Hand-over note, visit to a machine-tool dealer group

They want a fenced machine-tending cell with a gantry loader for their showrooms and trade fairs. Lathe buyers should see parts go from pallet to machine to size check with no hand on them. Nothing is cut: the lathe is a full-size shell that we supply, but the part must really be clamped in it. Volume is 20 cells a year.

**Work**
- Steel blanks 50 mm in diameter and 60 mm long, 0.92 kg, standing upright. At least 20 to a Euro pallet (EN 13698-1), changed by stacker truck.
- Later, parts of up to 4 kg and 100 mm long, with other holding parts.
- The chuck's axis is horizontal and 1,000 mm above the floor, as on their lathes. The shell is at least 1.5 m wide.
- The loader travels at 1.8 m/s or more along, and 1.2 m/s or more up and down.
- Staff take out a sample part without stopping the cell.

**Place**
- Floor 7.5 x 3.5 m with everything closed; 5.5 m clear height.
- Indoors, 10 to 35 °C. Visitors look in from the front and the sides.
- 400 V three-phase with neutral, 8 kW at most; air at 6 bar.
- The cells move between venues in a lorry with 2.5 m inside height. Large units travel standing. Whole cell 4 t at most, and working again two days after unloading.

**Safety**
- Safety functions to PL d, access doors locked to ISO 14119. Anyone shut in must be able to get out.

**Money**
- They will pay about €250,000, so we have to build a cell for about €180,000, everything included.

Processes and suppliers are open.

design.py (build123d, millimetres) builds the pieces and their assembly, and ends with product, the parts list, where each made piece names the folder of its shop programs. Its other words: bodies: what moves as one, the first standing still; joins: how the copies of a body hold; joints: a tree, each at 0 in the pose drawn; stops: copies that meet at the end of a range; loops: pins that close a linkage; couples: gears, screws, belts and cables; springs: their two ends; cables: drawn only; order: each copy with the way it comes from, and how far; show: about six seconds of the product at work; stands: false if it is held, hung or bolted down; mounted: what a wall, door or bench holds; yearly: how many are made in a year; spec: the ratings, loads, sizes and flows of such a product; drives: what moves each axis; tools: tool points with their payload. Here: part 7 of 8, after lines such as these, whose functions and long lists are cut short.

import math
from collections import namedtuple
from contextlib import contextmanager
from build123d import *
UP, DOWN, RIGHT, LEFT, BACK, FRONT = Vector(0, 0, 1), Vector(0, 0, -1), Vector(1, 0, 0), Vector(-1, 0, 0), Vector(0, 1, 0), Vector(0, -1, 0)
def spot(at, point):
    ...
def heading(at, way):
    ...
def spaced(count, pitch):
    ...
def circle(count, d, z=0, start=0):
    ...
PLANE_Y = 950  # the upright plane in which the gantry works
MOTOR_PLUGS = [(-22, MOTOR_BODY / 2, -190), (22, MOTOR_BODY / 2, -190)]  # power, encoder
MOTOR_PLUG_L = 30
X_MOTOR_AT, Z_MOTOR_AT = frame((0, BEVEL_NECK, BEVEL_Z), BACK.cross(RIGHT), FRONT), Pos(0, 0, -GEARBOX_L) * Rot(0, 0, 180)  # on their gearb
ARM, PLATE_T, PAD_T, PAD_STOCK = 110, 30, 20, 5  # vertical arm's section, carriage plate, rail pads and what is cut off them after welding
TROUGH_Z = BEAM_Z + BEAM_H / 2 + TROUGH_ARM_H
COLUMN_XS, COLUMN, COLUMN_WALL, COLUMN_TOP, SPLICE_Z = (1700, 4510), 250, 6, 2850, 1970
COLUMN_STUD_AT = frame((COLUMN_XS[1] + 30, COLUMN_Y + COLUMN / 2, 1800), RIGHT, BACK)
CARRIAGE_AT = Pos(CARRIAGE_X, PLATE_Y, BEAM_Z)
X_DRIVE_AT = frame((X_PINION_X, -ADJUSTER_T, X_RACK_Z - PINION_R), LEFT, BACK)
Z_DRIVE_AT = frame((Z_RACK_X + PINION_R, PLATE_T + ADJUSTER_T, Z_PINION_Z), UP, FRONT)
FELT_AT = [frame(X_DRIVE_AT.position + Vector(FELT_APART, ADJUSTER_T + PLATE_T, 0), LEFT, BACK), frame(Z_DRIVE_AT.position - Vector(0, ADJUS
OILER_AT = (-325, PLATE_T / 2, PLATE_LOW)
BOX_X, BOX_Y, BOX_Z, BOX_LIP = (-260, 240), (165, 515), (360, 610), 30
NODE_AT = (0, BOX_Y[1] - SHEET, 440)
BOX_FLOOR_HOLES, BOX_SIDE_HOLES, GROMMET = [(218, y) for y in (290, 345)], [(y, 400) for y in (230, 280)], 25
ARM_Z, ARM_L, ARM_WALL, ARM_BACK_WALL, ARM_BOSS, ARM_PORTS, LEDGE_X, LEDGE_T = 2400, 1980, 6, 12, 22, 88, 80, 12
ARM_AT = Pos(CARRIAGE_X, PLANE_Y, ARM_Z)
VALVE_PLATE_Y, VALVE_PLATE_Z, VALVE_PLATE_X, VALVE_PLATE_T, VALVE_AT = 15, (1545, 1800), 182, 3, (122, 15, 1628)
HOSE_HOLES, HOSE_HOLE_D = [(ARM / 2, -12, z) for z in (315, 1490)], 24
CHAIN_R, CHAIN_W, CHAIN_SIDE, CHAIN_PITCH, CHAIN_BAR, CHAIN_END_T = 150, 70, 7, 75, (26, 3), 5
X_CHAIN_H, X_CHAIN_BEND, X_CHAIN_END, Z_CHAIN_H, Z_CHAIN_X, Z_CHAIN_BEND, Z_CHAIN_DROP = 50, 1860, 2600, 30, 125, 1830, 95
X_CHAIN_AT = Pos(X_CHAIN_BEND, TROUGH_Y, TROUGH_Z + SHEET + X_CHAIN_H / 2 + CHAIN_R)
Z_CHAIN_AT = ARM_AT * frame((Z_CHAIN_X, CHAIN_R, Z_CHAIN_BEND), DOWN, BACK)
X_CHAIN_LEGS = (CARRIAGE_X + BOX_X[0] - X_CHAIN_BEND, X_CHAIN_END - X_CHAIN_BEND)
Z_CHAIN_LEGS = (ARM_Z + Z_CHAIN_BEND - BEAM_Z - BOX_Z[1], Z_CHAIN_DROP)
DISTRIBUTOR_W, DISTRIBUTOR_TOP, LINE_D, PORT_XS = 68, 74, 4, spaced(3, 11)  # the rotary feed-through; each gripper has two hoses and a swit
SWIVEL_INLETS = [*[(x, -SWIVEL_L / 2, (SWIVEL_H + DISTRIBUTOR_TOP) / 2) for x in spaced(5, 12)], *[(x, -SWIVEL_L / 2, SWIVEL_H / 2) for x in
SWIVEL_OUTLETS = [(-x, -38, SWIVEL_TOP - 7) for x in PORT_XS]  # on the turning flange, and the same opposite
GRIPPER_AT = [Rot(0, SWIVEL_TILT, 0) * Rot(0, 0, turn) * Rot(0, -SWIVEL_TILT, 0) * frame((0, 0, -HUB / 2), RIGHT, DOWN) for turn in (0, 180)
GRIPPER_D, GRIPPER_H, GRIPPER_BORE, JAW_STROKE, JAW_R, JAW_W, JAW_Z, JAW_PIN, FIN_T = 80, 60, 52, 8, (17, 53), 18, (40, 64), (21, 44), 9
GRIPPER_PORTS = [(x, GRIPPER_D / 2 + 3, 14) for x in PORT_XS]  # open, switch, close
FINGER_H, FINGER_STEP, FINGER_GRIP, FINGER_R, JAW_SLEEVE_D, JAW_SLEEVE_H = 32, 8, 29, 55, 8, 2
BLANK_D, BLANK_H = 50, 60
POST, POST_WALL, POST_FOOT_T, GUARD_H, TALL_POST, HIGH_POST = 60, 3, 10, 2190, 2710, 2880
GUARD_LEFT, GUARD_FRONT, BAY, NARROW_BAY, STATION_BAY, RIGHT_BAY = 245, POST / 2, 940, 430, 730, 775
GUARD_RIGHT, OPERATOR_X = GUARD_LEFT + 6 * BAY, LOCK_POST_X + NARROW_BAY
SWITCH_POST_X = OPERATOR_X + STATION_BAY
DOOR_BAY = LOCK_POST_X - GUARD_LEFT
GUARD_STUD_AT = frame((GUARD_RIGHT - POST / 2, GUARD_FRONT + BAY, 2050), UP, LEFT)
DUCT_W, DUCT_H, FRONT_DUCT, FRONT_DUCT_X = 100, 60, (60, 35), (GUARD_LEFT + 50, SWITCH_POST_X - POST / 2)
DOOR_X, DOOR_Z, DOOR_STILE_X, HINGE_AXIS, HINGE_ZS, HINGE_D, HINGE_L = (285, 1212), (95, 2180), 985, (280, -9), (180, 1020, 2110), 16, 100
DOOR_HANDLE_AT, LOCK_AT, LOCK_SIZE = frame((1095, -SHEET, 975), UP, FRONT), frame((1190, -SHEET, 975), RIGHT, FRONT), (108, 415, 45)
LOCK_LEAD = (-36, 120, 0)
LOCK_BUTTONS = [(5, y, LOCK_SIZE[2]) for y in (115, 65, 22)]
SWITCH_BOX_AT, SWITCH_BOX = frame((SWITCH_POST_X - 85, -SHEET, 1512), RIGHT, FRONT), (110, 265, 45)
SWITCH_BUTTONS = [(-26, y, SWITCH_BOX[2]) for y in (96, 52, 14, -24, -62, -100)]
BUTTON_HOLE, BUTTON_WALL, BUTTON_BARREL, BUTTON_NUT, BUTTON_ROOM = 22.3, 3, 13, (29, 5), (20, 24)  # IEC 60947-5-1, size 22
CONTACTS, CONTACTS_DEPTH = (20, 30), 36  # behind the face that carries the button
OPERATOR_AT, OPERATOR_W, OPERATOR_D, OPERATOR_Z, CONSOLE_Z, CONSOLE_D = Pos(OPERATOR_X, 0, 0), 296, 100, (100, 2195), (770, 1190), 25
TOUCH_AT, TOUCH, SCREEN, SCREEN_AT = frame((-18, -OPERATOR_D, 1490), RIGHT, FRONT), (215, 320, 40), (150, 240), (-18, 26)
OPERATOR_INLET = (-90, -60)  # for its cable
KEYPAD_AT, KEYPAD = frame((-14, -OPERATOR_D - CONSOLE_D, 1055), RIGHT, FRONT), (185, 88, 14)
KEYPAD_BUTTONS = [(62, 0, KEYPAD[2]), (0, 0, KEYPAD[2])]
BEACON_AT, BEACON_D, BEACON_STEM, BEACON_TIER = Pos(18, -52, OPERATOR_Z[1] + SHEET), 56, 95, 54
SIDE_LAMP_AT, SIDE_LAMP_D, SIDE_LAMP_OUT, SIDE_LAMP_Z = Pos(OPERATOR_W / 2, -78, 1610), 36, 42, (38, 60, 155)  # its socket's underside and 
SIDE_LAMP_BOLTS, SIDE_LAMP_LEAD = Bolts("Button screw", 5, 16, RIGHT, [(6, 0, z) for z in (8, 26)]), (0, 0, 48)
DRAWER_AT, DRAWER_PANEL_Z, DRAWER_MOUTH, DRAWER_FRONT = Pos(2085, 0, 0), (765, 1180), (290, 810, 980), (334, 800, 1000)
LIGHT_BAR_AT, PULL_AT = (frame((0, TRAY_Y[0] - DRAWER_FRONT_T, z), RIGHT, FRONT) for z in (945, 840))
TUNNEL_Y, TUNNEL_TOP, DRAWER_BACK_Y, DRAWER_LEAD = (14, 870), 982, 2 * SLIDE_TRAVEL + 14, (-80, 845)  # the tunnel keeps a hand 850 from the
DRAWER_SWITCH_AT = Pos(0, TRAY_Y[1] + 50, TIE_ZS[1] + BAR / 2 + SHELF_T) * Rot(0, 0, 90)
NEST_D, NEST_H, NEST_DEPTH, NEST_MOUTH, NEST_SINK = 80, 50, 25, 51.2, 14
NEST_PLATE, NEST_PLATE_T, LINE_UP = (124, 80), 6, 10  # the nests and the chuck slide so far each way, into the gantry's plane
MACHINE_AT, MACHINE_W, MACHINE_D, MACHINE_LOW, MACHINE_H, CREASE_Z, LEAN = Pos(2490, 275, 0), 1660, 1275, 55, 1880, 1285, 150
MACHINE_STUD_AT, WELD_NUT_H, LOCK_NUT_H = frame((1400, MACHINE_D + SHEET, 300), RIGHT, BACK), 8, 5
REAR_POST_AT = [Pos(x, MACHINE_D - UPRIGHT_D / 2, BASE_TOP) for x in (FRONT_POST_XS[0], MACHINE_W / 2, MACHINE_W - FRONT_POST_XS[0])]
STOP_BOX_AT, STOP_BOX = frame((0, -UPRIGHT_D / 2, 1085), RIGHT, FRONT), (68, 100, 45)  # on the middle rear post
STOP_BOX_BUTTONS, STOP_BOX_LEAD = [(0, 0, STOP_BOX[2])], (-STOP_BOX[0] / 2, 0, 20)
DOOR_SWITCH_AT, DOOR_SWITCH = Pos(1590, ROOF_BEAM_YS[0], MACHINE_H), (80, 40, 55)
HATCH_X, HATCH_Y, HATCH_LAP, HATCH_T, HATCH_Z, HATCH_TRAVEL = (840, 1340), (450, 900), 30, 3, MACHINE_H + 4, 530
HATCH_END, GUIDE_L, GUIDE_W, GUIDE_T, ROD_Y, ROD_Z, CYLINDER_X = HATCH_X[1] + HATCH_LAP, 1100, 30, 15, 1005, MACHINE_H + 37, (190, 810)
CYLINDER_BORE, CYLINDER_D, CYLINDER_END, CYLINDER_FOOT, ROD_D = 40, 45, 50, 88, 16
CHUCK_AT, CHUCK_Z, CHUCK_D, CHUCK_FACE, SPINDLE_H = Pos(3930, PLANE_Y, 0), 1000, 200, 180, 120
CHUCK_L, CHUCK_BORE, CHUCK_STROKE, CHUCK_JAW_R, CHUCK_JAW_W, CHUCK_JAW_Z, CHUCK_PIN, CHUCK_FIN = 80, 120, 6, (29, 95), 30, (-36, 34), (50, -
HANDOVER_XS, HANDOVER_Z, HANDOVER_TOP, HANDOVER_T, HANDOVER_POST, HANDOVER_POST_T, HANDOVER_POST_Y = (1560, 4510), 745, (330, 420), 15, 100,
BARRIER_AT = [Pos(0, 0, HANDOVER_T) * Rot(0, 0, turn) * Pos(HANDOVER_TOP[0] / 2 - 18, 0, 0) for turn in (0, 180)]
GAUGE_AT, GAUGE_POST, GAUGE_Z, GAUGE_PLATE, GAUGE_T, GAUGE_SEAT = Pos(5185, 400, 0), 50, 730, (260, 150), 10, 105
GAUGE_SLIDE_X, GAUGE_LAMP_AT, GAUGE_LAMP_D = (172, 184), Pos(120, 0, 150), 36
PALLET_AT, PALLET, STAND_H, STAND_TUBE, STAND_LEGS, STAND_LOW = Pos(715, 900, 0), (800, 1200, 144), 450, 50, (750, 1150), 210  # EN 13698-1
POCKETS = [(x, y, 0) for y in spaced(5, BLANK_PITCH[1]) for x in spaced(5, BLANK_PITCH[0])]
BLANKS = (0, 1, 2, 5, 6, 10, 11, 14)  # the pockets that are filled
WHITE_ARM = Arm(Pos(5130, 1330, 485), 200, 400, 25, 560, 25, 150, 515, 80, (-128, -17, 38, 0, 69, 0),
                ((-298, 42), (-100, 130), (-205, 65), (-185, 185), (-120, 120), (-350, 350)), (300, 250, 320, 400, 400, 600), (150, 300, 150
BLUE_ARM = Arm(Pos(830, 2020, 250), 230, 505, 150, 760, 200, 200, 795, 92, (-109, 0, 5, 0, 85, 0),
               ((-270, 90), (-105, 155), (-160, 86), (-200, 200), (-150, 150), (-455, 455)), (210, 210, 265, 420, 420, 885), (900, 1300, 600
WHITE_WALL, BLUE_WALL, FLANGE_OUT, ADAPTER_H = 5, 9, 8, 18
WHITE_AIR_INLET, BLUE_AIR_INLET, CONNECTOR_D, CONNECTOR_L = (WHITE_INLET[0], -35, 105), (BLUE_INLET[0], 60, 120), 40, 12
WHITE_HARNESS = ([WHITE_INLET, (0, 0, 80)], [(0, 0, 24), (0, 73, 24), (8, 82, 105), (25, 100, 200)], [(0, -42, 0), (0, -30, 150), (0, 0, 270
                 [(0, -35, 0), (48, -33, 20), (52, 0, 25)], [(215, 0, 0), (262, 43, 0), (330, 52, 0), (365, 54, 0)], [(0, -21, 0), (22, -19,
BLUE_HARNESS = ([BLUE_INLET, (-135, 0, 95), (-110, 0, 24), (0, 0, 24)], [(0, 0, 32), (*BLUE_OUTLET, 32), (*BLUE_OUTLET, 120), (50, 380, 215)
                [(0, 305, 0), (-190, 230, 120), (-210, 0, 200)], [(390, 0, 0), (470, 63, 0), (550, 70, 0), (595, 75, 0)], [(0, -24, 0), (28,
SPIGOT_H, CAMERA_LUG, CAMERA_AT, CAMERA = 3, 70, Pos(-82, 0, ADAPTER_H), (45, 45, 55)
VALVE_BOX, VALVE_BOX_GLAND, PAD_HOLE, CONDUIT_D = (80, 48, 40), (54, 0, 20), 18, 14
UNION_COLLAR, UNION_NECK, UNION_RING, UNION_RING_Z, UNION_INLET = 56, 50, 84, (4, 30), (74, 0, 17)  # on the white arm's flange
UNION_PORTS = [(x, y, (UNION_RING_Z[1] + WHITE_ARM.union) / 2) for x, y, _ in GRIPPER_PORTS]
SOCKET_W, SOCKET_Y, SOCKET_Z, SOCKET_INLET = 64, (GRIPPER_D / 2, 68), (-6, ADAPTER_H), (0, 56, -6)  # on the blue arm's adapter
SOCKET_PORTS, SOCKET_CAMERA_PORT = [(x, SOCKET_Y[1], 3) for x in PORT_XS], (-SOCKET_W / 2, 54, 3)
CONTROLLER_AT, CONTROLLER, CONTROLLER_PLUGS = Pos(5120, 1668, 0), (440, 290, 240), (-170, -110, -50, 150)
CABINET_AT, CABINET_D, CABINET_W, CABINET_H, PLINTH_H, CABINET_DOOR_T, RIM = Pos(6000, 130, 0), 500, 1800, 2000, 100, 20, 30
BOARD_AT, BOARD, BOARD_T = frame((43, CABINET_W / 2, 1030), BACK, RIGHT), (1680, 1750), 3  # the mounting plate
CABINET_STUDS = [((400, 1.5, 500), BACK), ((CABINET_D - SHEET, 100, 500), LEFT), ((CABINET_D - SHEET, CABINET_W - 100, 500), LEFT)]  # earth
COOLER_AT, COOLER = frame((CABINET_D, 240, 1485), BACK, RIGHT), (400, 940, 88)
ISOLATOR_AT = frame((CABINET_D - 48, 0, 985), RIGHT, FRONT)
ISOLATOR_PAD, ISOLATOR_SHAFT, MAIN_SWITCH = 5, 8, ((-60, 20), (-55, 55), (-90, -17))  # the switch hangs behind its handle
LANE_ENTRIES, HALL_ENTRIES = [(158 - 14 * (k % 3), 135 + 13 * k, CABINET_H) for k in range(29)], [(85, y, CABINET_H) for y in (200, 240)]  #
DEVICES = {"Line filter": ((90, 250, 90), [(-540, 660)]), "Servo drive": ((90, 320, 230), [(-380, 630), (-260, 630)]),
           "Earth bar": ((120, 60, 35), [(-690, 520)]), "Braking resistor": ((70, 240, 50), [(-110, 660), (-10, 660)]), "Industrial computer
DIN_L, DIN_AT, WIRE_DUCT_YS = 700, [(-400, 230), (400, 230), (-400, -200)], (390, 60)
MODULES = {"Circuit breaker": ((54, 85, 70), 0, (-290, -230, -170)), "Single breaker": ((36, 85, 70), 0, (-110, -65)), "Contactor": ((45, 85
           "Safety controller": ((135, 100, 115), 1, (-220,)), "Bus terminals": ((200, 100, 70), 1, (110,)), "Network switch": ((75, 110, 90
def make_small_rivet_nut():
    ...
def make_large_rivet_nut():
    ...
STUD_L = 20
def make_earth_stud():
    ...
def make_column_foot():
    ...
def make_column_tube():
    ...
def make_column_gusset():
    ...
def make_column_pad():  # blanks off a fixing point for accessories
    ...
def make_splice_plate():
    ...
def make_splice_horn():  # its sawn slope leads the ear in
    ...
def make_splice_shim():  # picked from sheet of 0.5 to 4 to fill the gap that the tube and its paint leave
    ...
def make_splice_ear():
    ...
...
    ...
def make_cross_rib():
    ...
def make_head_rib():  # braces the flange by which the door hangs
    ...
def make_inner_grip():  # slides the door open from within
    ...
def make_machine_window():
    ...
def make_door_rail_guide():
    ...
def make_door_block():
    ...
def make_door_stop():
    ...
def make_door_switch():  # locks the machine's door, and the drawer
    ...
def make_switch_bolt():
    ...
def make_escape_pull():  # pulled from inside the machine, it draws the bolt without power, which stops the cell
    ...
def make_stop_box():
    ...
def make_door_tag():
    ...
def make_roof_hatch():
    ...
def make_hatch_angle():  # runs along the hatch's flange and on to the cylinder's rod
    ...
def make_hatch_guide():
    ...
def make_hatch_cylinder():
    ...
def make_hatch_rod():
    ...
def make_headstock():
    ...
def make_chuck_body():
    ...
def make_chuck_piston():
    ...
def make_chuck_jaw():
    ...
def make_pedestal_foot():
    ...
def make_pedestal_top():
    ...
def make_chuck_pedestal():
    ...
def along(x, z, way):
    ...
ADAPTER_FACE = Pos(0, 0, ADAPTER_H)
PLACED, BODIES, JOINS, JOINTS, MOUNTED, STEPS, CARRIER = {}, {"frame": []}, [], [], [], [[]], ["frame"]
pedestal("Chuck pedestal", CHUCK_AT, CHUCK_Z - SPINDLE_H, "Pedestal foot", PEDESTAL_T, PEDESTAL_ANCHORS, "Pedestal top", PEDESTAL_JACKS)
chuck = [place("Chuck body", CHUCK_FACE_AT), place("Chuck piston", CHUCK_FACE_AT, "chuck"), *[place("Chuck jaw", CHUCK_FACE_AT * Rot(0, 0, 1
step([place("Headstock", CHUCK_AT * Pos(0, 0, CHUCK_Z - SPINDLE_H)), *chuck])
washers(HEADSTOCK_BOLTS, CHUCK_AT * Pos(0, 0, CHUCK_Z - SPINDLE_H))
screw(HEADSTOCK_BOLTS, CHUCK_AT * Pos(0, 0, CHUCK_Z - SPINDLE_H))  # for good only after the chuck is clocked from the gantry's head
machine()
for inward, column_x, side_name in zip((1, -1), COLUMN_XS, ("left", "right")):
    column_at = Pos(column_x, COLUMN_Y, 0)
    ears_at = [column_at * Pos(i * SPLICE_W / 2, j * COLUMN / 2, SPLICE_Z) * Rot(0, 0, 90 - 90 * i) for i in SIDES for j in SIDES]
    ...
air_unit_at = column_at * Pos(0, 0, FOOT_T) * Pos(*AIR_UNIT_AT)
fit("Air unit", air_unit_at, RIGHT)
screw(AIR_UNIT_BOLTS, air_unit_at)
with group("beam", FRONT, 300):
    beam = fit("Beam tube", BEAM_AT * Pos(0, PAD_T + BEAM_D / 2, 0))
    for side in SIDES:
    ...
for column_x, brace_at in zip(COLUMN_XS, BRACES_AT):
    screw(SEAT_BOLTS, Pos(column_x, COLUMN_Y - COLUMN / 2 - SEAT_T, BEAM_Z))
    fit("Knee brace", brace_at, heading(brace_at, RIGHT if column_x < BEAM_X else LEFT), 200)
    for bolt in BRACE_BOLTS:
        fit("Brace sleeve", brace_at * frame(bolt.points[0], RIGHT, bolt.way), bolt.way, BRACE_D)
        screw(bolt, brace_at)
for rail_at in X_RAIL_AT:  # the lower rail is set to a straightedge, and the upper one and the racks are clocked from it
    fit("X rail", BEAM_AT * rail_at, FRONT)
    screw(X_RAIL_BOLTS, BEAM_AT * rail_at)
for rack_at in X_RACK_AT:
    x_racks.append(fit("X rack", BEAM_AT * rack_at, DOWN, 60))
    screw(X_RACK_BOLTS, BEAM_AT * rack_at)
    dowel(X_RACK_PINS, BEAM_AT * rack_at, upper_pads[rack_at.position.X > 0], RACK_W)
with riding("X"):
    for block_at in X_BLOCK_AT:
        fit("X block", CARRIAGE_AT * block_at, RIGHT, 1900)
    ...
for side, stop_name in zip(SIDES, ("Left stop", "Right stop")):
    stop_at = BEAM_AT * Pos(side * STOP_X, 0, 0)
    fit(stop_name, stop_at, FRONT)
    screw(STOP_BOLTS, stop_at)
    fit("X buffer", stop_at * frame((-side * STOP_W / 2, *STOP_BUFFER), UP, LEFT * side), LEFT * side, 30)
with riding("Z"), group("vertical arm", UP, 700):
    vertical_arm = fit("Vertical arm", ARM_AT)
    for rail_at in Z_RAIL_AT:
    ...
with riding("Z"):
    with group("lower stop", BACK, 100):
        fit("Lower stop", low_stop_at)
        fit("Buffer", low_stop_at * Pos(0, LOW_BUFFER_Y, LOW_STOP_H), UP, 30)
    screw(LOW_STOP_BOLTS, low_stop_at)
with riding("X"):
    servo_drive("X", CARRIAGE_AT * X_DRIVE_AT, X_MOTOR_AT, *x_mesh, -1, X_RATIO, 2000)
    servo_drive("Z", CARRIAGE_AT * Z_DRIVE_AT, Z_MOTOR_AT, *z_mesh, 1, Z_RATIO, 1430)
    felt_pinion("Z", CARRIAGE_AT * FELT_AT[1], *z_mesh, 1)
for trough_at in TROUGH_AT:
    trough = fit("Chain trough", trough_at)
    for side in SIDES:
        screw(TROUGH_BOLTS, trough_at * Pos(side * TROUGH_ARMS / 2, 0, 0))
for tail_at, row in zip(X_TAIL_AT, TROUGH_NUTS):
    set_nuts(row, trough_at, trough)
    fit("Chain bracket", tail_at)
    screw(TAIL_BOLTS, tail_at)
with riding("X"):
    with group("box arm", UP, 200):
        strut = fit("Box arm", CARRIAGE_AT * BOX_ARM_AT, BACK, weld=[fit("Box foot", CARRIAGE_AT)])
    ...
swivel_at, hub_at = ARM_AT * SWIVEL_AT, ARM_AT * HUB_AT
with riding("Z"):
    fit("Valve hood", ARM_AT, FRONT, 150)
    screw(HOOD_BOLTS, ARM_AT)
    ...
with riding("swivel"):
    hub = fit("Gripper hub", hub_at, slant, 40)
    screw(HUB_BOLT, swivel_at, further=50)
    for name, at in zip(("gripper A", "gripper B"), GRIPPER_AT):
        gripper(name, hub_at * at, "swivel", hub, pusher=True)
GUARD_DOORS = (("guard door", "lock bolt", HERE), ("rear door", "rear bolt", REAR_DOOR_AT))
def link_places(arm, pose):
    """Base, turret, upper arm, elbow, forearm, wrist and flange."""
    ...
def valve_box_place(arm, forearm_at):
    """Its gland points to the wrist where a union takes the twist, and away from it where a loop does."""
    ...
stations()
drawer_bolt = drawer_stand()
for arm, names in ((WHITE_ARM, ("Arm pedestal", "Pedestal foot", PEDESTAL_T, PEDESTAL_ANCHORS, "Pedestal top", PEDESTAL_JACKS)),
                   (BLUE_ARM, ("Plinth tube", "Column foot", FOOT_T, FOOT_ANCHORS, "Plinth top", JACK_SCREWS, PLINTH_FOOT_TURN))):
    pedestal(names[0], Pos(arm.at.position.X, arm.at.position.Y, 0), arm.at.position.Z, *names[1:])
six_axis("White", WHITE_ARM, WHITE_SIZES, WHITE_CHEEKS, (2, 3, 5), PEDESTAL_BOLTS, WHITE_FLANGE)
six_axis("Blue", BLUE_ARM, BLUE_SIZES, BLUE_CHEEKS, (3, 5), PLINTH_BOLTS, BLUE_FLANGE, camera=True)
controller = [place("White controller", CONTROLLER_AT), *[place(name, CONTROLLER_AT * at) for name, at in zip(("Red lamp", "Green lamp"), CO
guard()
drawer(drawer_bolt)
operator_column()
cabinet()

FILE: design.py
# 400 V, 3 phases and neutral, 25 A: hall -> main switch -> line filter -> three-pole breakers C10, one each for the servo drives, the blue arm and the 24 V supply
# 230 V, from one phase and the neutral: line filter -> a single breaker C10 each for the white arm (9 A) and the cooler (0.7 A)
# Drives, 400 V: two contactors in series -> servo drives of 5 A, 15 A peak -> 4G1.5 + brake pair (orange) -> X and Z motors, 3.4 A, 10 A peak
#   Encoders come back to their drives by shielded pairs (green); each drive has its own braking resistor
# Arms: each has its own controller, whose cable (black) reaches the base; a harness runs through the joints' bores to the six motors, brakes and encoders
#   Beside it an air line and the controller's inputs and outputs reach the valve box on the forearm, whose 5/2 valve opens and closes the gripper
#   A conduit takes both hoses and the leads on: on the white arm to a rotary union, on the blue arm, with a loop of 800 to spare for axes 5 and 6, to a socket beside the camera
# Network: switch -> PC, bus terminals, safety controller, both servo drives, both arms' controllers, touch panel and the carriage's bus node; from that on to the valve terminal
# 24 V, 20 A: power supply -> fuse module -> industrial PC, network switch, safety controller, bus terminals, both terminal rows, and both servo drives (logic 1 A, brake 0.6 A)
#   First terminal row, from the fuse module and the bus terminals: bus node, touch panel with its button, stack light and side lamp, light bar, light barriers, gauge, chuck valve, hatch valve
#   Bus node on the carriage: lubricator, valve terminal. Valve terminal: two hoses to the swivel, four hoses and the switches' lead through its feed-through to both grippers
#   Second terminal row, from the safety controller, two channels each: the stop buttons on the console, the button box, both guard locks and inside the machine; the locks of both guard doors,
#   the machine's door and the drawer, with their solenoids; the dump valve; the white arm's safe torque off
#   In the cabinet the safety controller has a lead of its own to each contactor, and to the safe torque off of each servo drive and of the blue arm
#   A stop button, an escape knob or the machine's escape pull brakes all axes; 0.4 s later torque, contactors and air drop and the brakes close. The three doors unlock only after that
#   The drawer unlocks with the cell running, while the X drive's safe limit keeps the gantry away from it
#   Each button's lead ends on the terminals of its contact block; in a row of buttons the other cores go on from block to block
# Earth (green and yellow): hall -> earth bar -> studs on the cabinet, its doors, the guard, the gantry and the machine; motors, arms and cooler have theirs in their power cables
# Air, 6 bar (blue): hall -> service unit -> valve terminal, hatch cylinder, chuck, gauge and the arms' bases; tees and push-in fittings are left out
# Oil: lubricator -> the bores of both felt pinions' axles
CABLES, OVER_DUCT, HALL = [], GUARD_H + DUCT_H + 45, CABINET_AT.position + Vector(480, 260, CABINET_H + 190)  # where the hall's lines arrive
INWARD = FRONT * (DUCT_W / 2 + 40)
POWER, FEEDBACK, BUS, SIGNAL, AIR, MAINS = "orange rubber", "#57a639 rubber", "#5b3a8c rubber", "grey rubber", "#1f4fd8 rubber", "black rubber"
EARTH, OIL, HOSE = "yellow green rubber", "white plastic", "#c9d2dc rubber"


def cable(d, finish, *way):
    """The way is a list of corners; a body's name puts the corners after it on that body, and a number sets their radius."""
    body, radius, points = "frame", 5 * d, []
    for item in way:
        if isinstance(item, str):
            body = item
        elif isinstance(item, (int, float)):
            radius = item or 5 * d
        else:
            points.append((body, Vector(item), radius))
    legs = [b[1] - a[1] for a, b in zip(points, points[1:])]
    through = [(points[0][0], points[0][1], legs[0])]
    for (body, p, radius), before, after in zip(points[1:], legs, legs[1:]):
        back = min(radius * math.tan(math.radians(before.get_angle(after)) / 2) + 1, *[leg.length * (0.9 if leg is legs[0] or leg is legs[-1] else 0.48) for leg in (before, after)])
        through += [(body, p - before.normalized() * back, before), (body, p + after.normalized() * back, after)]
    through.append((points[-1][0], points[-1][1], legs[-1]))
    CABLES.append({"d": d, "finish": finish, "through": [[body, [round(v, 1) for v in p], [round(v, 4) for v in leg.normalized()]] for body, p, leg in through]})


def beside(corners, offset):
    """The corners of a line that starts so far beside another, and keeps its place in the bundle."""
    ways = [(b - a).normalized() for a, b in zip(corners, corners[1:])]
    points = [corners[0] + offset]
    for corner, before, after in zip(corners[1:], ways, [*ways[1:], ways[-1]]):
        mitre = before + after
        points.append(points[-1] + before * ((corner - points[-1]).dot(mitre) / before.dot(mitre)))
    return points


def tool_lines(body, at, outlets, gripper_at):
    """Two hoses and the switch's lead, from outlets that turn with the gripper and face the same way as its ports."""
    out = heading(gripper_at, BACK)
    for outlet, port, finish in zip(outlets, GRIPPER_PORTS, (HOSE, SIGNAL, HOSE)):
        ends = [spot(at, outlet), spot(gripper_at, port)]
        far = max(p.dot(out) for p in ends) + 19
        cable(LINE_D, finish, body, ends[0], *[p + out * (far - p.dot(out)) for p in ends], ends[1])


def button_links(body, at, points):
    """From each contact block of a row to the next."""
    for (x, y, z), (_, beyond, _) in zip(points, points[1:]):
        cable(4, SIGNAL, body, *[spot(at, (x, end, z + 8 - CONTACTS_DEPTH)) for end in (y - CONTACTS[1] / 2, beyond + CONTACTS[1] / 2)])


def terminal(name, side=-1, copy=0, across=0, out=38):
    """A terminal on the lower or upper face of a unit in the cabinet, and a point clear of it."""
    if name in DEVICES:
        (_, height, depth), (x, y) = DEVICES[name][0], DEVICES[name][1][copy]
    else:
        (_, height, depth), rail, xs = MODULES[name]
        x, y = DIN_AT[rail][0] + xs[copy], DIN_AT[rail][1]
    return [spot(CABINET_AT * BOARD_AT, (x + across, y + side * (height / 2 + step_out), 0.6 * depth)) for step_out in (0, out)]


def in_cabinet(start, end, depth):
    """From one terminal to another, in front of the units."""
    x = (CABINET_AT * BOARD_AT).position.X + depth
    return [*start, (x, start[-1].Y, start[-1].Z), (x, end[-1].Y, end[-1].Z), *end[::-1]]


def to_ducts(start, lane, walls):
    """Out through the cabinet's roof, and along so many walls' ducts; each cable keeps its lane."""
    out, z = (0, 14, -14, 28, -28)[lane % 5] + 7 * (lane >= 15), GUARD_H + (14, 28, 42, 21, 35, 49)[lane // 5]  # thin leads lie in the gaps between the layers
    x, y, _ = spot(CABINET_AT, LANE_ENTRIES[lane])
    front, right, left = x + 200 + 14 * (lane % 4), GUARD_RIGHT + out, GUARD_LEFT - out
    rear, notch, far = GUARD_FRONT + 2 * BAY + out, GUARD_RIGHT - 3 * BAY + out, GUARD_FRONT + 3 * BAY + out
    way = [*start, (front, start[-1].Y, start[-1].Z), (front, y, CABINET_H - 130), (x, y, CABINET_H - 130), (x, y, CABINET_H + 90), (right + 90, y + 60, z + 85), (right, y + 160, z + 85), (right, y + 330, z)]
    return way + [(right, rear, z), (notch, rear, z), (notch, far, z), (left, far, z), (left, GUARD_FRONT - out, z)][:walls]


def leave_duct(way, x=None, y=None):
    """Goes on along the duct to that place, and up out of it."""
    at = Vector(x or way[-1][0], y or way[-1][1], way[-1][2])
    return [*way, at, Vector(at.X, at.Y, OVER_DUCT)]


def cabinet_wiring():
    hall = spot(CABINET_AT, HALL_ENTRIES[0])
    line, load = ([spot(CABINET_AT * ISOLATOR_AT, (-25, side * (MAIN_SWITCH[1][1] + out), -55)) for out in (0, reach)] for side, reach in ((1, 400), (-1, 70)))
    cable(16, MAINS, HALL, hall + UP * 130, hall + DOWN * 250, *line[::-1])
    for k, (d, finish, start, end) in enumerate((
            (9, MAINS, load, terminal("Line filter")), *[(7, MAINS, terminal("Line filter", across=10 * n - 25), terminal("Circuit breaker", 1, n)) for n in range(3)],
            *[(7, MAINS, terminal("Line filter", across=10 * n + 15), terminal("Single breaker", 1, n)) for n in range(2)],
            (7, MAINS, terminal("Circuit breaker"), terminal("Contactor")), (7, MAINS, terminal("Contactor", 1), terminal("Contactor", 1, 1)),
            *[(7, MAINS, terminal("Contactor", -1, 1, 16 * n - 8), terminal("Servo drive", 1, n)) for n in range(2)],
            *[(6, MAINS, terminal("Servo drive", 1, n, 25), terminal("Braking resistor", 1, n)) for n in range(2)],
            (7, MAINS, terminal("Circuit breaker", -1, 1), terminal("Arm controller", 1, 0, -200)), (7, MAINS, terminal("Circuit breaker", -1, 2), terminal("Power supply")),
            (7, SIGNAL, terminal("Power supply", 1), terminal("Fuse module", 1)),
            *[(5, SIGNAL, terminal("Fuse module", across=5 * n - 17.5), end) for n, end in enumerate((*[terminal(name) for name in ("Industrial computer", "Safety controller", "Bus terminals", "Network switch")],
                                                                                                    *[terminal("Terminal row", 1, copy, 80) for copy in range(2)], *[terminal("Servo drive", -1, copy, -36) for copy in range(2)]))],
            *[(5, SIGNAL, terminal("Safety controller", 1, 0, -20 - 15 * n), terminal("Servo drive", -1, n, 36)) for n in range(2)],
            (6, SIGNAL, terminal("Safety controller", across=20), terminal("Arm controller", 1, 0, -100)), (6, FEEDBACK, terminal("Network switch", across=14), terminal("Safety controller", 1)),
            *[(5, SIGNAL, terminal("Safety controller", -1, 0, -20 - 15 * n), terminal("Contactor", -1, n, -16)) for n in range(2)],
            *[(6, FEEDBACK, terminal("Network switch", 1, 0, 8 * n - 16), end) for n, end in enumerate((terminal("Industrial computer", across=60), terminal("Bus terminals", 1), terminal("Servo drive", 1, 0, -25),
                                                                                                      terminal("Servo drive", 1, 1, -25), terminal("Arm controller", 1, 0, 200)))],
            (8, SIGNAL, terminal("Bus terminals", across=-60), terminal("Terminal row", 1)), (12, SIGNAL, terminal("Safety controller", across=40), terminal("Terminal row", 1, 1)))):
        cable(d, finish, *in_cabinet(start, end, 250 + 3 * k if max(start[0].Z, end[0].Z) > 1400 else 140 + 3 * k))
    start, inlet = terminal("Single breaker", -1, 1), spot(CABINET_AT * COOLER_AT, (0, -250, 0))
    cable(7, MAINS, *start, start[1] + Vector(250, -200, -150), start[1] + Vector(250, -200, -400),  # the door takes up this hanging loop
          "cabinet door", inlet + Vector(-55, 0, -450), inlet + LEFT * 55, inlet)


def earth_wiring():
    bar, hall = lambda k, side=-1: terminal("Earth bar", side, 0, 16 * k - 48), spot(CABINET_AT, HALL_ENTRIES[1])
    tip = lambda at, out: [spot(at, (0, 0, STUD_L + z)) for z in (out, 0)]
    cable(7, EARTH, HALL + BACK * 40, hall + UP * 130, hall + DOWN * 250, *bar(5, 1)[::-1])
    for k, ((p, way), body) in enumerate(zip(CABINET_STUDS, ("frame", "cabinet door", "cabinet far door"))):
        start, ends = bar(k), tip(CABINET_AT * Location(Plane(p, z_dir=way)), 45)
        x = CABINET_AT.position.X + 400 + 12 * k
        cable(5, EARTH, *start, (x, start[1].Y, start[1].Z), (x, start[1].Y, 900), (x, ends[0].Y, 700), body, (x, ends[0].Y, ends[0].Z), ends[1])
    for k, (at, walls) in enumerate(((GUARD_STUD_AT, 0), (COLUMN_STUD_AT, 1), (MACHINE_AT * MACHINE_STUD_AT, 1))):
        end, shift = tip(at, 0)[1], INWARD if walls else LEFT * (INWARD.length + 30)
        way = leave_duct(to_ducts(bar(3 + k), 20 + k, walls), **({"x": end.X} if walls else {"y": end.Y}))
        cable(5, EARTH, *way, way[-1] + shift, (way[-1].X + shift.X, way[-1].Y + shift.Y, end.Z), end)

def gantry_wiring():
    inlet, outlet = ([spot(air_unit_at, (42, side * (33 + out), 0)) for out in (0, 60)] for side in (-1, 1))
    box_at = lambda x, y, z: spot(CARRIAGE_AT, (x, y, z))
    node = lambda x: [box_at(x, NODE_AT[1] - 130, NODE_AT[2]), box_at(x, NODE_AT[1] - 60, NODE_AT[2])]
    valves = lambda x, side: [spot(ARM_AT * Pos(*VALVE_AT), (x, -18, side * z)) for z in (95, 59)]
    motors = [CARRIAGE_AT * X_DRIVE_AT * X_MOTOR_AT, CARRIAGE_AT * Z_DRIVE_AT * Z_MOTOR_AT]
    plug = lambda at, k: [spot(at, (MOTOR_PLUGS[k][0] * 0.65, MOTOR_PLUGS[k][1] + MOTOR_PLUG_L + out, MOTOR_PLUGS[k][2])) for out in (45, 0)]

    def round_bend(at, y, r):
        return [r, *[spot(at * Rot(0, -a, 0), (0, y, r / math.cos(math.pi / 8))) for a in (22.5, 67.5, 112.5, 157.5)], r]

    def x_chain(lane):
        y, r = spaced(4, 13.5)[lane % 4], CHAIN_R + (-8, 8)[lane // 4]
        entry = spot(X_CHAIN_AT, (COLUMN_XS[1] - X_CHAIN_BEND, y, -r))
        return [entry + Vector(60 - y, 220, 0), entry + RIGHT * (60 - y), spot(X_CHAIN_AT, (X_CHAIN_LEGS[1], y, -r)), "X", *round_bend(X_CHAIN_AT, y, r)[::-1], 0, spot(X_CHAIN_AT, (X_CHAIN_LEGS[0] + 70, y, r))]

    def z_chain(y):
        return [spot(Z_CHAIN_AT, (Z_CHAIN_LEGS[0] + 70, y, CHAIN_R)), *round_bend(Z_CHAIN_AT, y, CHAIN_R), 0, "Z", spot(Z_CHAIN_AT, (Z_CHAIN_DROP, y, -CHAIN_R))]

    for k, (d, finish) in enumerate(((12, POWER), (8, FEEDBACK))):
        (side_y, side_z), (floor_x, floor_y) = BOX_SIDE_HOLES[k], BOX_FLOOR_HOLES[k]
        ways_out = ([box_at(BOX_X[0] + 70, side_y, side_z), box_at(BOX_X[0] - 150 - 30 * k, side_y, side_z), box_at(BOX_X[0] - 150 - 30 * k, 60, side_z - 70)], [box_at(floor_x, floor_y, BOX_Z[0] + 70), box_at(floor_x, floor_y, BOX_Z[0] - 15)])
        for n, (at, way_out) in enumerate(zip(motors, ways_out)):
            way = leave_duct(to_ducts(terminal("Servo drive", -1, n, 30 * k - 15, 50), 10 + 2 * k + n, 1), x=COLUMN_XS[1] + 60 + 20 * (2 * k + n))
            cable(d, finish, *way, *x_chain(2 * k + n), *way_out, *plug(at, k))
    cable(8, BUS, *leave_duct(to_ducts(terminal("Network switch", across=-30), 14, 1), x=COLUMN_XS[1] + 140), *x_chain(4), *node(-84))
    cable(6, SIGNAL, *leave_duct(to_ducts(terminal("Terminal row", across=-120), 27, 1), x=COLUMN_XS[1] + 160), *x_chain(6), *node(-60))
    cable(8, BUS, "X", *node(60)[::-1], *z_chain(-14), *valves(-30, 1))
    cable(6, SIGNAL, "X", *node(84)[::-1], *z_chain(0), *valves(0, 1))
    cable(5, SIGNAL, "X", *node(-24)[::-1], box_at(BOX_X[0] + 60, BOX_SIDE_HOLES[1][0] + 7, BOX_SIDE_HOLES[1][1]), box_at(BOX_X[0] - 90, BOX_SIDE_HOLES[1][0] + 7, BOX_SIDE_HOLES[1][1]),
          *[spot(CARRIAGE_AT * Pos(*OILER_AT), (-11, -100, z)) for z in (230, 175)])
    tap_at = lambda y, z: box_at(OILER_AT[0] - 11, y, OILER_AT[2] + z)
    axles = [[spot(CARRIAGE_AT * at, (0, 0, -z)) for z in (PLATE_T + out, 14)] for at, out in zip(FELT_AT, (32, 25))]
    cable(4, OIL, "X", tap_at(-74, 25), tap_at(-32, 25), box_at(-170, -32, OILER_AT[2] + 25), *axles[0])
    cable(4, OIL, "X", tap_at(-74, 45), tap_at(PLATE_T + 25, 45), box_at(-250, PLATE_T + 25, OILER_AT[2]), *axles[1])
    cable(8, AIR, *outlet, outlet[1] + Vector(0, 130, 200), (outlet[1].X, outlet[1].Y + 130, TROUGH_Z - 200), *x_chain(5), *z_chain(14), *valves(30, 1))
    over, rear = GUARD_H + DUCT_H + 8, GUARD_FRONT + 2 * BAY - DUCT_W / 2 + 6
    cable(12, AIR, HALL + BACK * 16, 200, HALL + Vector(-330, 60, -50), (GUARD_RIGHT + 44, 700, over + 60), (GUARD_RIGHT + 44, 1000, over), (GUARD_RIGHT + 44, rear, over), (inlet[1].X, rear, over), 0,
          (inlet[1].X, inlet[1].Y + 350, over), (inlet[1].X, inlet[1].Y + 350, inlet[1].Z + 400), inlet[1] + Vector(0, -20, 220), inlet[1] + FRONT * 20, inlet[0])
    # Six hoses and the switches' lead go down inside the arm in a bundle, and end on the swivel's housing; nothing that turns with the grippers hangs on them
    (lower, upper), start = (spot(ARM_AT, p) for p in HOSE_HOLES), valves(-26, -1)[1]
    bundle = [Vector(start.X, upper.Y, upper.Z + 40), Vector(start.X, upper.Y, upper.Z), upper + LEFT * 55, lower + LEFT * 55,
              *[lower + Vector(p) for p in ((32, 0, 0), (32, -60, 0), (-45, -60, -60), (-45, -60, -255))]]
    offsets = [Vector(p) for p in ((0, 0, 0), *circle(6, 2 * LINE_D + 0.4))]
    lines = sorted(([start + by * 2.4, start + by * 2.4 + DOWN * 14, *beside(bundle, by)] for by in offsets), key=lambda line: line[-1].X)
    for line, inlet in zip(lines, sorted(SWIVEL_INLETS, key=lambda p: spot(swivel_at, p).X)):
        port = spot(swivel_at, inlet)
        cable(LINE_D, SIGNAL if inlet[0] == 0 else HOSE, "Z", *line, (port.X, port.Y - 37, ARM_Z - 20), port + FRONT * 37, port)
    for turn, at in zip((0, 180), GRIPPER_AT):
        tool_lines("swivel", swivel_at * Rot(0, 0, turn), SWIVEL_OUTLETS, hub_at * at)
    return outlet


def arm_wiring(colour, arm, harness, wall, air_inlet, d):
    """The harness goes from the connector through the bores of axes 1 to 5, and the gripper's air line and wires beside it as far as the forearm's pad."""
    links, name, inlet = link_places(arm, arm.pose), lambda k: f"{colour} {k}" if k else "frame", Vector(harness[0][0])
    way = [(name(k), spot(links[k], p)) for k, points in enumerate(([inlet + RIGHT * wall, *harness[0][1:]], *harness[1:])) for p in points]
    cable(d, MAINS, 3.2 * d, *[item for corner in way for item in corner])
    box_at, flange_at = valve_box_place(arm, links[4]), links[6] * along(FLANGE_OUT, 0, 1)
    bodies, corners = zip((name(4), box_at.position), (name(4), spot(links[4], (arm.pad[0], 0, 0))), *way[:sum(map(len, harness[:4]))][::-1])
    for turn, finish in ((270, SIGNAL), (210, AIR)):
        line = list(zip(bodies, beside(corners, heading(links[4] * Rot(0, 0, turn), RIGHT) * ((d + LINE_D) / 2 + 0.1))))
        if finish == AIR:
            line[-1:] = [("frame", spot(links[0], Vector(air_inlet) + RIGHT * (wall + out))) for out in (35, 0)]
        cable(LINE_D, finish, 3.2 * d, *[item for corner in line for item in corner])
    gland = [spot(box_at, Vector(VALVE_BOX_GLAND) + RIGHT * out) for out in (0, 55)]
    gripper_at = flange_at * Pos(0, 0, arm.union) * ADAPTER_FACE
    if arm.union:
        lug = [spot(flange_at, Vector(UNION_INLET) + RIGHT * out) for out in (55, 0)]
        cable(CONDUIT_D, MAINS, 3.2 * CONDUIT_D, name(4), *gland, spot(links[4], (arm.fore - arm.nose + 10, 129, 95)), name(5), *lug)
        tool_lines(name(6), flange_at, UNION_PORTS, gripper_at)
    else:
        wrist_x, (x, _, z) = arm.fore - arm.nose, arm.pad
        loop = [spot(links[4], p) for p in ((x - 190, 0, z + VALVE_BOX_GLAND[2]), (x - 190, 0, 330), (wrist_x + 120, 0, 330))]
        cable(CONDUIT_D, MAINS, 150, name(4), gland[0], *loop, 0, name(5), spot(links[5], (-30, 0, 120)), name(6), *[spot(flange_at, Vector(SOCKET_INLET) + DOWN * out) for out in (25, 0)])
        tool_lines(name(6), flange_at, SOCKET_PORTS, gripper_at)
        (_, y, z), x = SOCKET_CAMERA_PORT, CAMERA_AT.position.X
        cable(5, SIGNAL, name(6), *[spot(flange_at, p) for p in (SOCKET_CAMERA_PORT, (x, y, z), (x, y, ADAPTER_H + 22), (x, CAMERA[1] / 2, ADAPTER_H + 22))])
    return [spot(links[0], inlet + LEFT * (CONNECTOR_L + out)) for out in (80, 0)]


def cell_wiring(air):
    plain, safe = (iter([terminal("Terminal row", -1, row, x) for x in spaced(9, 24)]) for row in range(2))
    post = lambda k: GUARD_RIGHT - (DOOR_BAY if k == 1 else k * BAY)  # the cables come down beside the rear posts
    down = lambda way, shift, z: [*way, way[-1] + shift, Vector(way[-1].X + shift.X, way[-1].Y + shift.Y, z)]
    inlet = arm_wiring("white", WHITE_ARM, WHITE_HARNESS, WHITE_WALL, WHITE_AIR_INLET, 5)
    plugs = [[spot(CONTROLLER_AT, (x, -CONTROLLER[1] / 2 - 24 - out, 100)) for out in (0, 70)] for x in CONTROLLER_PLUGS]
    cable(16, MAINS, *plugs[0], (plugs[0][1].X, plugs[0][1].Y, 420), inlet[0] + BACK * 60, inlet[1])
    for k, (lane, d, finish, start, ends) in enumerate(((8, 10, MAINS, terminal("Single breaker"), plugs[3]), (9, 8, BUS, terminal("Network switch", across=-20), plugs[1]), (25, 6, SIGNAL, next(safe), plugs[2]))):
        x = post(1) - 48 - 16 * k
        cable(d, finish, *down(leave_duct(to_ducts(start, lane, 1), x=x), INWARD, 35), (x, ends[1].Y + 22, 35), ends[1] + Vector(0, 22, -60), ends[1] + BACK * 22, ends[0])
    inlet = arm_wiring("blue", BLUE_ARM, BLUE_HARNESS, BLUE_WALL, BLUE_AIR_INLET, 7)
    cable(14, MAINS, *down(leave_duct(to_ducts(terminal("Arm controller", 1, 0, 0, 60), 7, 3), x=post(5) + 40), INWARD, 40), inlet[0] + Vector(0, 150, -50), *inlet)
    # The front wall: operator column, button box, guard lock and light bar
    front = lambda row, lane, x: leave_duct(to_ducts(next(row), lane, 5), x=x)
    touch = lambda x, y, out: [spot(OPERATOR_AT * TOUCH_AT, (x, y, z)) for z in (-out, 0)]
    stop, green = ([spot(OPERATOR_AT * KEYPAD_AT, (x, y, z)) for z in (-65, top - CONTACTS_DEPTH)] for x, y, top in KEYPAD_BUTTONS)
    cap = spot(OPERATOR_AT, (*OPERATOR_INLET, OPERATOR_Z[1]))
    through_cap = lambda x, y, ends: [Vector(cap.X + x, cap.Y + y, OVER_DUCT), (cap.X + x, cap.Y + y, ends[0].Z), *ends]
    cable(8, BUS, *leave_duct(to_ducts(terminal("Network switch", across=-10), 0, 5), x=cap.X - 60), *through_cap(-3, 0, touch(0, 0, 45)))
    cable(5, SIGNAL, *front(plain, 6, cap.X), *through_cap(1.5, 6.3, touch(-6, -5, 58)))
    cable(5, SIGNAL, *front(safe, 17, cap.X + 60), *through_cap(5, 0, stop))
    cable(6, SIGNAL, *touch(6, -5, 40)[::-1], *green)
    beacon = lambda x: [spot(OPERATOR_AT * BEACON_AT, (x, 0, z)) for z in (-200, 0)]
    cable(6, SIGNAL, *touch(6, 5, 48)[::-1], *beacon(-3))
    cable(4, SIGNAL, *beacon(4)[::-1], *[spot(OPERATOR_AT * SIDE_LAMP_AT, Vector(SIDE_LAMP_LEAD) + LEFT * out) for out in (50, 0)])
    box, lock, hinge_top = spot(SWITCH_BOX_AT, Vector(SWITCH_BUTTONS[0]) + DOWN * CONTACTS_DEPTH), spot(LOCK_AT, LOCK_LEAD), Vector(HINGE_AXIS[0] + 160, 56, DOOR_Z[1] - 70)
    cable(6, SIGNAL, *down(front(safe, 1, box.X), BACK * 60, box.Z), box)
    button_links("frame", SWITCH_BOX_AT, SWITCH_BUTTONS)
    for (name, _, at), lane, walls in zip(GUARD_DOORS, (2, 24), (5, 1)):
        way = down(leave_duct(to_ducts(next(safe), lane, walls), x=spot(at, (HINGE_AXIS[0] + 50, 0, 0)).X), heading(at, BACK) * 45, DOOR_Z[1] - 260)
        cable(6, SIGNAL, *way, name, *[spot(at, p) for p in (hinge_top + DOWN * 190, hinge_top, (lock.X, hinge_top.Y, hinge_top.Z), (lock.X, hinge_top.Y, lock.Z), lock)])
        x, y, z = LOCK_BUTTONS[0]
        cable(4, SIGNAL, name, *[spot(at * LOCK_AT, (x - out, y, z + 8 - CONTACTS_DEPTH)) for out in (BUTTON_ROOM[0], CONTACTS[0] / 2)])
        button_links(name, at * LOCK_AT, LOCK_BUTTONS)
    bar_end, lead = spot(DRAWER_AT * LIGHT_BAR_AT, (0, 0, 0)), lambda y, z=DRAWER_LEAD[1]: spot(DRAWER_AT, (DRAWER_LEAD[0], y, z))
    cable(5, SIGNAL, *down(front(plain, 5, SWITCH_POST_X - 60), BACK * 60, 680), (SWITCH_POST_X - 60, 1420, 680), lead(1420, 680), lead(1420, 150),  # the drawer takes up this hanging loop
          "drawer", lead(1300, 150), lead(1300), lead(110), bar_end + BACK * 60, bar_end)
    plug = spot(DRAWER_AT * DRAWER_SWITCH_AT, (DOOR_SWITCH[0] / 2, 0, 20))
    cable(5, SIGNAL, *down(front(safe, 15, SWITCH_POST_X - 90), BACK * 60, 700), (SWITCH_POST_X - 90, plug.Y + 80, 700), (plug.X, plug.Y + 80, plug.Z), plug)
    # From the rear wall: the air unit, the machine and the stations
    rear = lambda row, lane, x, z: down(leave_duct(to_ducts(next(row), lane, 1), x=x), INWARD, z)
    coil = spot(air_unit_at, (68, 26, 35))
    cable(5, SIGNAL, *rear(safe, 19, coil.X, coil.Z + 150), coil + UP * 150, coil)
    ports = [[spot(link_places(arm, arm.pose)[0], Vector(port) + LEFT * out) for out in (110, 0)] for arm, port in ((WHITE_ARM, WHITE_AIR_INLET), (BLUE_ARM, BLUE_AIR_INLET))]
    tees = [[p + LEFT * 15 + UP * z for p in air] for z in (15, -15)]
    cable(6, AIR, *tees[0], tees[0][1] + Vector(120, 110, 70), *ports[0])
    cable(6, AIR, *tees[1], (tees[1][1].X, 1760, 300), (tees[1][1].X - 200, 1760, 8), (1300, 1760, 8), (1200, ports[1][0].Y + 60, 8), (ports[1][0].X, ports[1][0].Y + 60, 200), *ports[1])
    switch, valve = spot(MACHINE_AT * DOOR_SWITCH_AT, (0, DOOR_SWITCH[1] / 2, 20)), spot(MACHINE_AT, (CYLINDER_X[0] + 12, ROD_Y + CYLINDER_END / 2, ROD_Z))
    cable(6, SIGNAL, *rear(safe, 3, post(2) + 20, switch.Z), switch + BACK * 200, switch)
    cable(6, SIGNAL, *rear(plain, 4, post(3) + 90, valve.Z), valve + BACK * 120, valve)
    stop = [spot(MACHINE_AT * REAR_POST_AT[1] * STOP_BOX_AT, (x, *STOP_BOX_LEAD[1:])) for x in (STOP_BOX_LEAD[0] - 40, -CONTACTS[0] / 2)]
    cable(5, SIGNAL, *rear(safe, 28, post(3) + 120, 30), (stop[0].X, stop[0].Y + 150, 30), (stop[0].X, stop[0].Y, 30), *stop)
    cable(8, AIR, air[0] + UP * 15, air[1] + UP * 15, air[1] + Vector(40, 180, 200), (air[1].X + 40, air[1].Y + 180, valve.Z + 14), valve + Vector(0, 330, 14), valve + Vector(0, 0, 10))
    spindle = spot(CHUCK_AT, (115, 0, CHUCK_Z))
    under = lambda y: [(spindle.X + 300, y, 30), (spindle.X + 30, y, 30), (spindle.X + 30, y, spindle.Z), (spindle.X, y, spindle.Z)]
    cable(6, SIGNAL, *rear(plain, 26, post(2) + 55, 30), (spindle.X + 30, spindle.Y + 350, 30), (spindle.X + 30, spindle.Y + 20, 30), *under(spindle.Y + 20)[2:])
    cable(8, AIR, air[0] + DOWN * 15, air[1] + DOWN * 15, (air[1].X + 170, air[1].Y, 300), (air[1].X + 170, spindle.Y - 20, 30), *under(spindle.Y - 20))
    probe = spot(GAUGE_AT, (178, 0, GAUGE_Z + GAUGE_T - 70))
    cable(8, AIR, air[0] + RIGHT * 15, air[1] + RIGHT * 15, (air[1].X + 200, air[1].Y, 300), (air[1].X + 200, probe.Y + 300, 15), (probe.X, probe.Y + 10, 15), probe + BACK * 10)
    cable(6, SIGNAL, *down(leave_duct(to_ducts(next(plain), 23, 0), y=GUARD_FRONT + BAY + 55), LEFT * INWARD.length, 15), (probe.X, probe.Y - 10, 15), probe + FRONT * 10)
    on_gauge, edge = lambda *points: [spot(GAUGE_AT * Pos(0, 0, GAUGE_Z + GAUGE_T), p) for p in points], GAUGE_SLIDE_X[1]
    x, _, z = GAUGE_LAMP_AT.position + Vector(GAUGE_LAMP_D / 2, 0, GAUGE_LAMP_D / 2)
    cable(5, SIGNAL, 50, *on_gauge((x, 0, z), (edge + 70, 0, z), (edge + 60, 0, 60), (edge, 0, -10)))  # the lamp's lead
    cable(6, AIR, *on_gauge((edge, -12, 100), (edge + 22, -12, 100), (edge + 22, -12, -20), (edge, -12, -20)))  # the probe's air
    for lane, x, walls in ((16, HANDOVER_XS[0], 3), (18, HANDOVER_XS[1], 1)):
        plugs_at = [[spot(Pos(x, PLANE_Y, HANDOVER_Z) * at, (out, 0, 30)) for out in (28, 65)] for at in BARRIER_AT]
        left, right = (Vector(p[1].X, p[1].Y, HANDOVER_Z - 60) for p in plugs_at[::-1])
        near = left if walls > 1 else right
        cable(5, SIGNAL, *down(leave_duct(to_ducts(next(plain), lane, walls), x=post(1) - 110 if walls == 1 else post(5) + 70), INWARD, 10), (x + (330 if walls == 1 else -330), near.Y, 10), (near.X, near.Y, 10), near, *plugs_at[walls > 1][::-1])
        cable(5, SIGNAL, *plugs_at[0], right, left, *plugs_at[1][::-1])


cabinet_wiring()
earth_wiring()
cell_wiring(gantry_wiring())


# ================================================================ the cell at work
def reaching(colour, arm, point, roll=0):
    """The joint values at which the arm's gripper stands over a blank whose top is at that point."""
    to, fore = Vector(point) - arm.at.position, math.hypot(arm.fore, arm.rise)
    out, up = math.hypot(to.X, to.Y) - arm.ahead, to.Z + arm.wrist + FLANGE_OUT + arm.union + ADAPTER_H + JAW_Z[1] + FINGER_STEP - arm.shoulder
    span = math.hypot(out, up)
    corner = lambda a, b, c: math.degrees(math.acos((a * a + b * b - c * c) / (2 * a * b)))
    shoulder = 90 - math.degrees(math.atan2(up, out)) - corner(arm.upper, span, fore)
    elbow = 90 + math.degrees(math.atan2(arm.rise, arm.fore)) - corner(arm.upper, fore, span)
    angles = (math.degrees(math.atan2(to.Y, to.X)), shoulder, elbow, 0, 90 - shoulder - elbow, roll)
    return {f"{colour} {k}": round(angle - drawn, 1) for k, (angle, drawn) in enumerate(zip(angles, arm.pose), 1)}


def gantry_at(x, z):
    """The joint values at which the lower gripper's step is at that place."""
    step_at = spot(hub_at * GRIPPER_AT[0], (0, 0, JAW_Z[1] + FINGER_STEP))
    return {"X": round(x - step_at.X), "Z": round(z - step_at.Z)}


IN_NEST, CLOSED = HANDOVER_Z + HANDOVER_T + NEST_PLATE_T + NEST_H - NEST_DEPTH + BLANK_H, FINGER_GRIP - BLANK_D / 2
NESTS = [Vector(x, PLANE_Y, IN_NEST) for x in HANDOVER_XS]
ON_PALLET, IN_GAUGE = spot(PALLET_AT * Pos(*POCKETS[BLANKS[-1]]), (0, 0, STAND_H + PALLET[2] + BLANK_H + 1)), spot(GAUGE_AT, (0, 0, GAUGE_Z + GAUGE_T + GAUGE_SEAT + BLANK_H))
AT_NEST = gantry_at(HANDOVER_XS[1], IN_NEST)
AT_CHUCK = round(CHUCK_AT.position.X - CHUCK_FACE - BLANK_H - spot(hub_at * GRIPPER_AT[1], (0, 0, JAW_Z[1] + FINGER_STEP)).X)
SHOW = [({"hatch": HATCH_TRAVEL, **reaching("blue", BLUE_ARM, ON_PALLET + UP * 250), **reaching("white", WHITE_ARM, NESTS[1] + UP * 200)}, 1),
        ({"Z": round(CHUCK_Z - hub_at.position.Z), **reaching("blue", BLUE_ARM, ON_PALLET + UP * 30), **reaching("white", WHITE_ARM, NESTS[1])}, 1.2),
        ({"X": AT_CHUCK}, 0.2),
        ({"chuck": CHUCK_JAW_R[0] - BLANK_D / 2}, 0.2),
        ({"X": 0, "Z": 0, **reaching("blue", BLUE_ARM, ON_PALLET + UP * 450), **reaching("white", WHITE_ARM, NESTS[1] + UP * 200), "blue 4": 20, "white 4": 20}, 1.2),
        ({"X": AT_NEST["X"], "swivel": 180, **reaching("blue", BLUE_ARM, NESTS[0] + UP * 200, 90), **reaching("white", WHITE_ARM, IN_GAUGE + UP * 150, 90)}, 1.1),
        ({"Z": AT_NEST["Z"], **reaching("blue", BLUE_ARM, NESTS[0], 90), **reaching("white", WHITE_ARM, IN_GAUGE, 90)}, 1.2),
        ({"gripper B": CLOSED, "white gripper": CLOSED, "blue gripper": CLOSED}, 0.2)]


def copies(name, piece):
    return [at * piece for at in PLACED[name]]


if __name__ == "__main__":
    assembly = Compound(children=[
        *copies("Pedestal foot", make_pedestal_foot()),  # Pedestal foot

        *copies("Chuck pedestal", make_chuck_pedestal()),  # Chuck pedestal
        *copies("Pedestal top", make_pedestal_top()),  # Pedestal top
        *copies("Chuck body", make_chuck_body()),  # Chuck body
        *copies("Chuck piston", make_chuck_piston()),  # Chuck piston
        *copies("Chuck jaw", make_chuck_jaw()),  # Chuck jaw
        *copies("Headstock", make_headstock()),  # Headstock
        *copies("Base rail", make_base_rail()),  # Base rail
        *copies("Base tie", make_base_tie()),  # Base tie
        *copies("Front post", make_front_post()),  # Front post
        *copies("Leaning post", make_leaning_post()),  # Leaning post
        *copies("Wall post", make_wall_post()),  # Wall post
        *copies("Machine side", make_machine_side()),  # Machine side
        *copies("Roof beam", make_roof_beam()),  # Roof beam
        *copies("Large rivet nut", make_large_rivet_nut()),  # Large rivet nut
        *copies("Small rivet nut", make_small_rivet_nut()),  # Small rivet nut
        *copies("Machine back", make_machine_back()),  # Machine back
        *copies("Machine front", make_machine_front()),  # Machine front
        *copies("Machine jamb", make_machine_jamb()),  # Machine jamb
        *copies("Machine roof", make_machine_roof()),  # Machine roof
        *copies("Earth stud", make_earth_stud()),  # Earth stud
        *copies("Door track", make_door_track()),  # Door track
        *copies("Door keeper", make_door_keeper()),  # Door keeper
        *copies("Weld nut", make_weld_nut()),  # Weld nut
        *copies("Levelling foot", make_levelling_foot()),  # Levelling foot
        *copies("Lock nut", make_lock_nut()),  # Lock nut
        *copies("Hatch guide", make_hatch_guide()),  # Hatch guide
        *copies("Hatch cylinder", make_hatch_cylinder()),  # Hatch cylinder
        *copies("Hatch rod", make_hatch_rod()),  # Hatch rod
        *copies("Roof hatch", make_roof_hatch()),  # Roof hatch
        *copies("Hatch angle", make_hatch_angle()),  # Hatch angle
        *copies("Door rail guide", make_door_rail_guide()),  # Door rail guide
        *copies("Door block", make_door_block()),  # Door block
        *copies("Door stop", make_door_stop()),  # Door stop
        *copies("Door switch", make_door_switch()),  # Door switch
        *copies("Switch bolt", make_switch_bolt()),  # Switch bolt
        *copies("Escape pull", make_escape_pull()),  # Escape pull
        *copies("Stop box", make_stop_box()),  # Stop box
        *copies("Sliding door", make_sliding_door()),  # Sliding door
        *copies("Door rib", make_door_rib()),  # Door rib
        *copies("Leaning rib", make_leaning_rib()),  # Leaning rib
        *copies("Cross rib", make_cross_rib()),  # Cross rib
        *copies("Head rib", make_head_rib()),  # Head rib
        *copies("Inner grip", make_inner_grip()),  # Inner grip
        *copies("Machine window", make_machine_window()),  # Machine window
        *copies("Handle", make_handle()),  # Handle
        *copies("Door glide", make_door_glide()),  # Door glide
        *copies("Door tag", make_door_tag()),  # Door tag
        *copies("Collar", make_collar()),  # Collar
        *copies("Collar wing", make_collar_wing()),  # Collar wing
        *copies("Column foot", make_column_foot()),  # Column foot
        *copies("Column tube", make_column_tube()),  # Column tube
        *copies("Column gusset", make_column_gusset()),  # Column gusset
        *copies("Splice plate", make_splice_plate()),  # Splice plate
        *copies("Splice horn", make_splice_horn()),  # Splice horn
        *copies("Column pad", make_column_pad()),  # Column pad
        *copies("Column top", make_column_top()),  # Column top
        *copies("Column cap", make_column_cap()),  # Column cap
        *copies("Splice ear", make_splice_ear()),  # Splice ear
        *copies("Splice shim", make_splice_shim()),  # Splice shim
        *copies("Beam bracket", make_beam_bracket()),  # Beam bracket
        *copies("Beam ledge", make_beam_ledge()),  # Beam ledge
        *copies("Brace lug", make_brace_lug()),  # Brace lug
        *copies("Air unit", make_air_unit()),  # Air unit
        *copies("Beam tube", make_beam_tube()),  # Beam tube
        *copies("Beam cap", make_beam_cap()),  # Beam cap
        *copies("Upper pad", make_upper_pad()),  # Upper pad
        *copies("Upper left pad", make_upper_left_pad()),  # Upper left pad
        *copies("Lower pad", make_lower_pad()),  # Lower pad
        *copies("Beam seat", make_beam_seat()),  # Beam seat
        *copies("Trough arm", make_trough_arm()),  # Trough arm
        *copies("Knee brace", make_knee_brace()),  # Knee brace
        *copies("Brace sleeve", make_brace_sleeve()),  # Brace sleeve
        *copies("X rail", make_x_rail()),  # X rail
        *copies("X rack", make_x_rack()),  # X rack
        *copies("X block", make_x_block()),  # X block
        *copies("Carriage plate", make_carriage_plate()),  # Carriage plate
        *copies("Z block", make_z_block()),  # Z block
        *copies("Felt axle", make_felt_axle()),  # Felt axle
        *copies("Felt pinion", make_felt_pinion()),  # Felt pinion
        *copies("Left stop", make_left_stop()),  # Left stop
        *copies("X buffer", make_x_buffer()),  # X buffer
        *copies("Right stop", make_right_stop()),  # Right stop
        *copies("Vertical arm", make_vertical_arm()),  # Vertical arm
        *copies("Z rail", make_z_rail()),  # Z rail
        *copies("Z rack", make_z_rack()),  # Z rack
        *copies("Arm cap", make_arm_cap()),  # Arm cap
        *copies("Buffer", make_buffer()),  # Buffer
        *copies("Top buffer", make_top_buffer()),  # Top buffer
        *copies("Eye bolt", make_eye_bolt()),  # Eye bolt
        *copies("Valve plate", make_valve_plate()),  # Valve plate
        *copies("Valve terminal", make_valve_terminal()),  # Valve terminal
        *copies("Chain bracket", make_chain_bracket()),  # Chain bracket
        *copies("Lower stop", make_lower_stop()),  # Lower stop
        *copies("X gearbox", make_x_gearbox()),  # X gearbox
        *copies("X gearbox output", make_x_gearbox_output()),  # X gearbox output
        *copies("X gearbox input", make_x_gearbox_input()),  # X gearbox input
        *copies("Adjusting plate", make_adjusting_plate()),  # Adjusting plate
        *copies("Pinion", make_pinion()),  # Pinion
        *copies("Motor stator", make_motor_stator()),  # Motor stator
        *copies("Motor rotor", make_motor_rotor()),  # Motor rotor
        *copies("Motor housing", make_motor_housing()),  # Motor housing
        *copies("Motor brake", make_motor_brake()),  # Motor brake
        *copies("Motor encoder", make_motor_encoder()),  # Motor encoder
        *copies("Motor bearing", make_motor_bearing()),  # Motor bearing
        *copies("Push block", make_push_block()),  # Push block
        *copies("Z gearbox", make_z_gearbox()),  # Z gearbox
        *copies("Z gearbox output", make_z_gearbox_output()),  # Z gearbox output
        *copies("Z gearbox input", make_z_gearbox_input()),  # Z gearbox input
        *copies("Chain trough", make_chain_trough()),  # Chain trough
        *copies("Box foot", make_box_foot()),  # Box foot
        *copies("Box arm", make_box_arm()),  # Box arm
        *copies("Box seat", make_box_seat()),  # Box seat
        *copies("Junction box", make_junction_box()),  # Junction box
        *copies("Box left side", make_box_left_side()),  # Box left side
        *copies("Box right side", make_box_right_side()),  # Box right side
        *copies("Box roof", make_box_roof()),  # Box roof
        *copies("Grommet", make_grommet()),  # Grommet
        *copies("Bus node", make_bus_node()),  # Bus node
        *copies("Box lid", make_box_lid()),  # Box lid
        *copies("Lubricator", make_lubricator()),  # Lubricator
        *copies("Side cover", make_side_cover()),  # Side cover
        *copies("Spacer bolt", make_spacer_bolt()),  # Spacer bolt
        *copies("Front cover", make_front_cover()),  # Front cover
        *copies("Guard strip", make_guard_strip()),  # Guard strip
        *copies("Pinion guard", make_pinion_guard()),  # Pinion guard
        *copies("Striker", make_striker()),  # Striker
        *copies("Top striker", make_top_striker()),  # Top striker
        *copies("Z chain", make_z_chain()),  # Z chain
        *copies("X chain", make_x_chain()),  # X chain
        *copies("Valve hood", make_valve_hood()),  # Valve hood
        *copies("Hose bush", make_hose_bush()),  # Hose bush
        *copies("Arm cover", make_arm_cover()),  # Arm cover
        *copies("Head adapter", make_head_adapter()),  # Head adapter
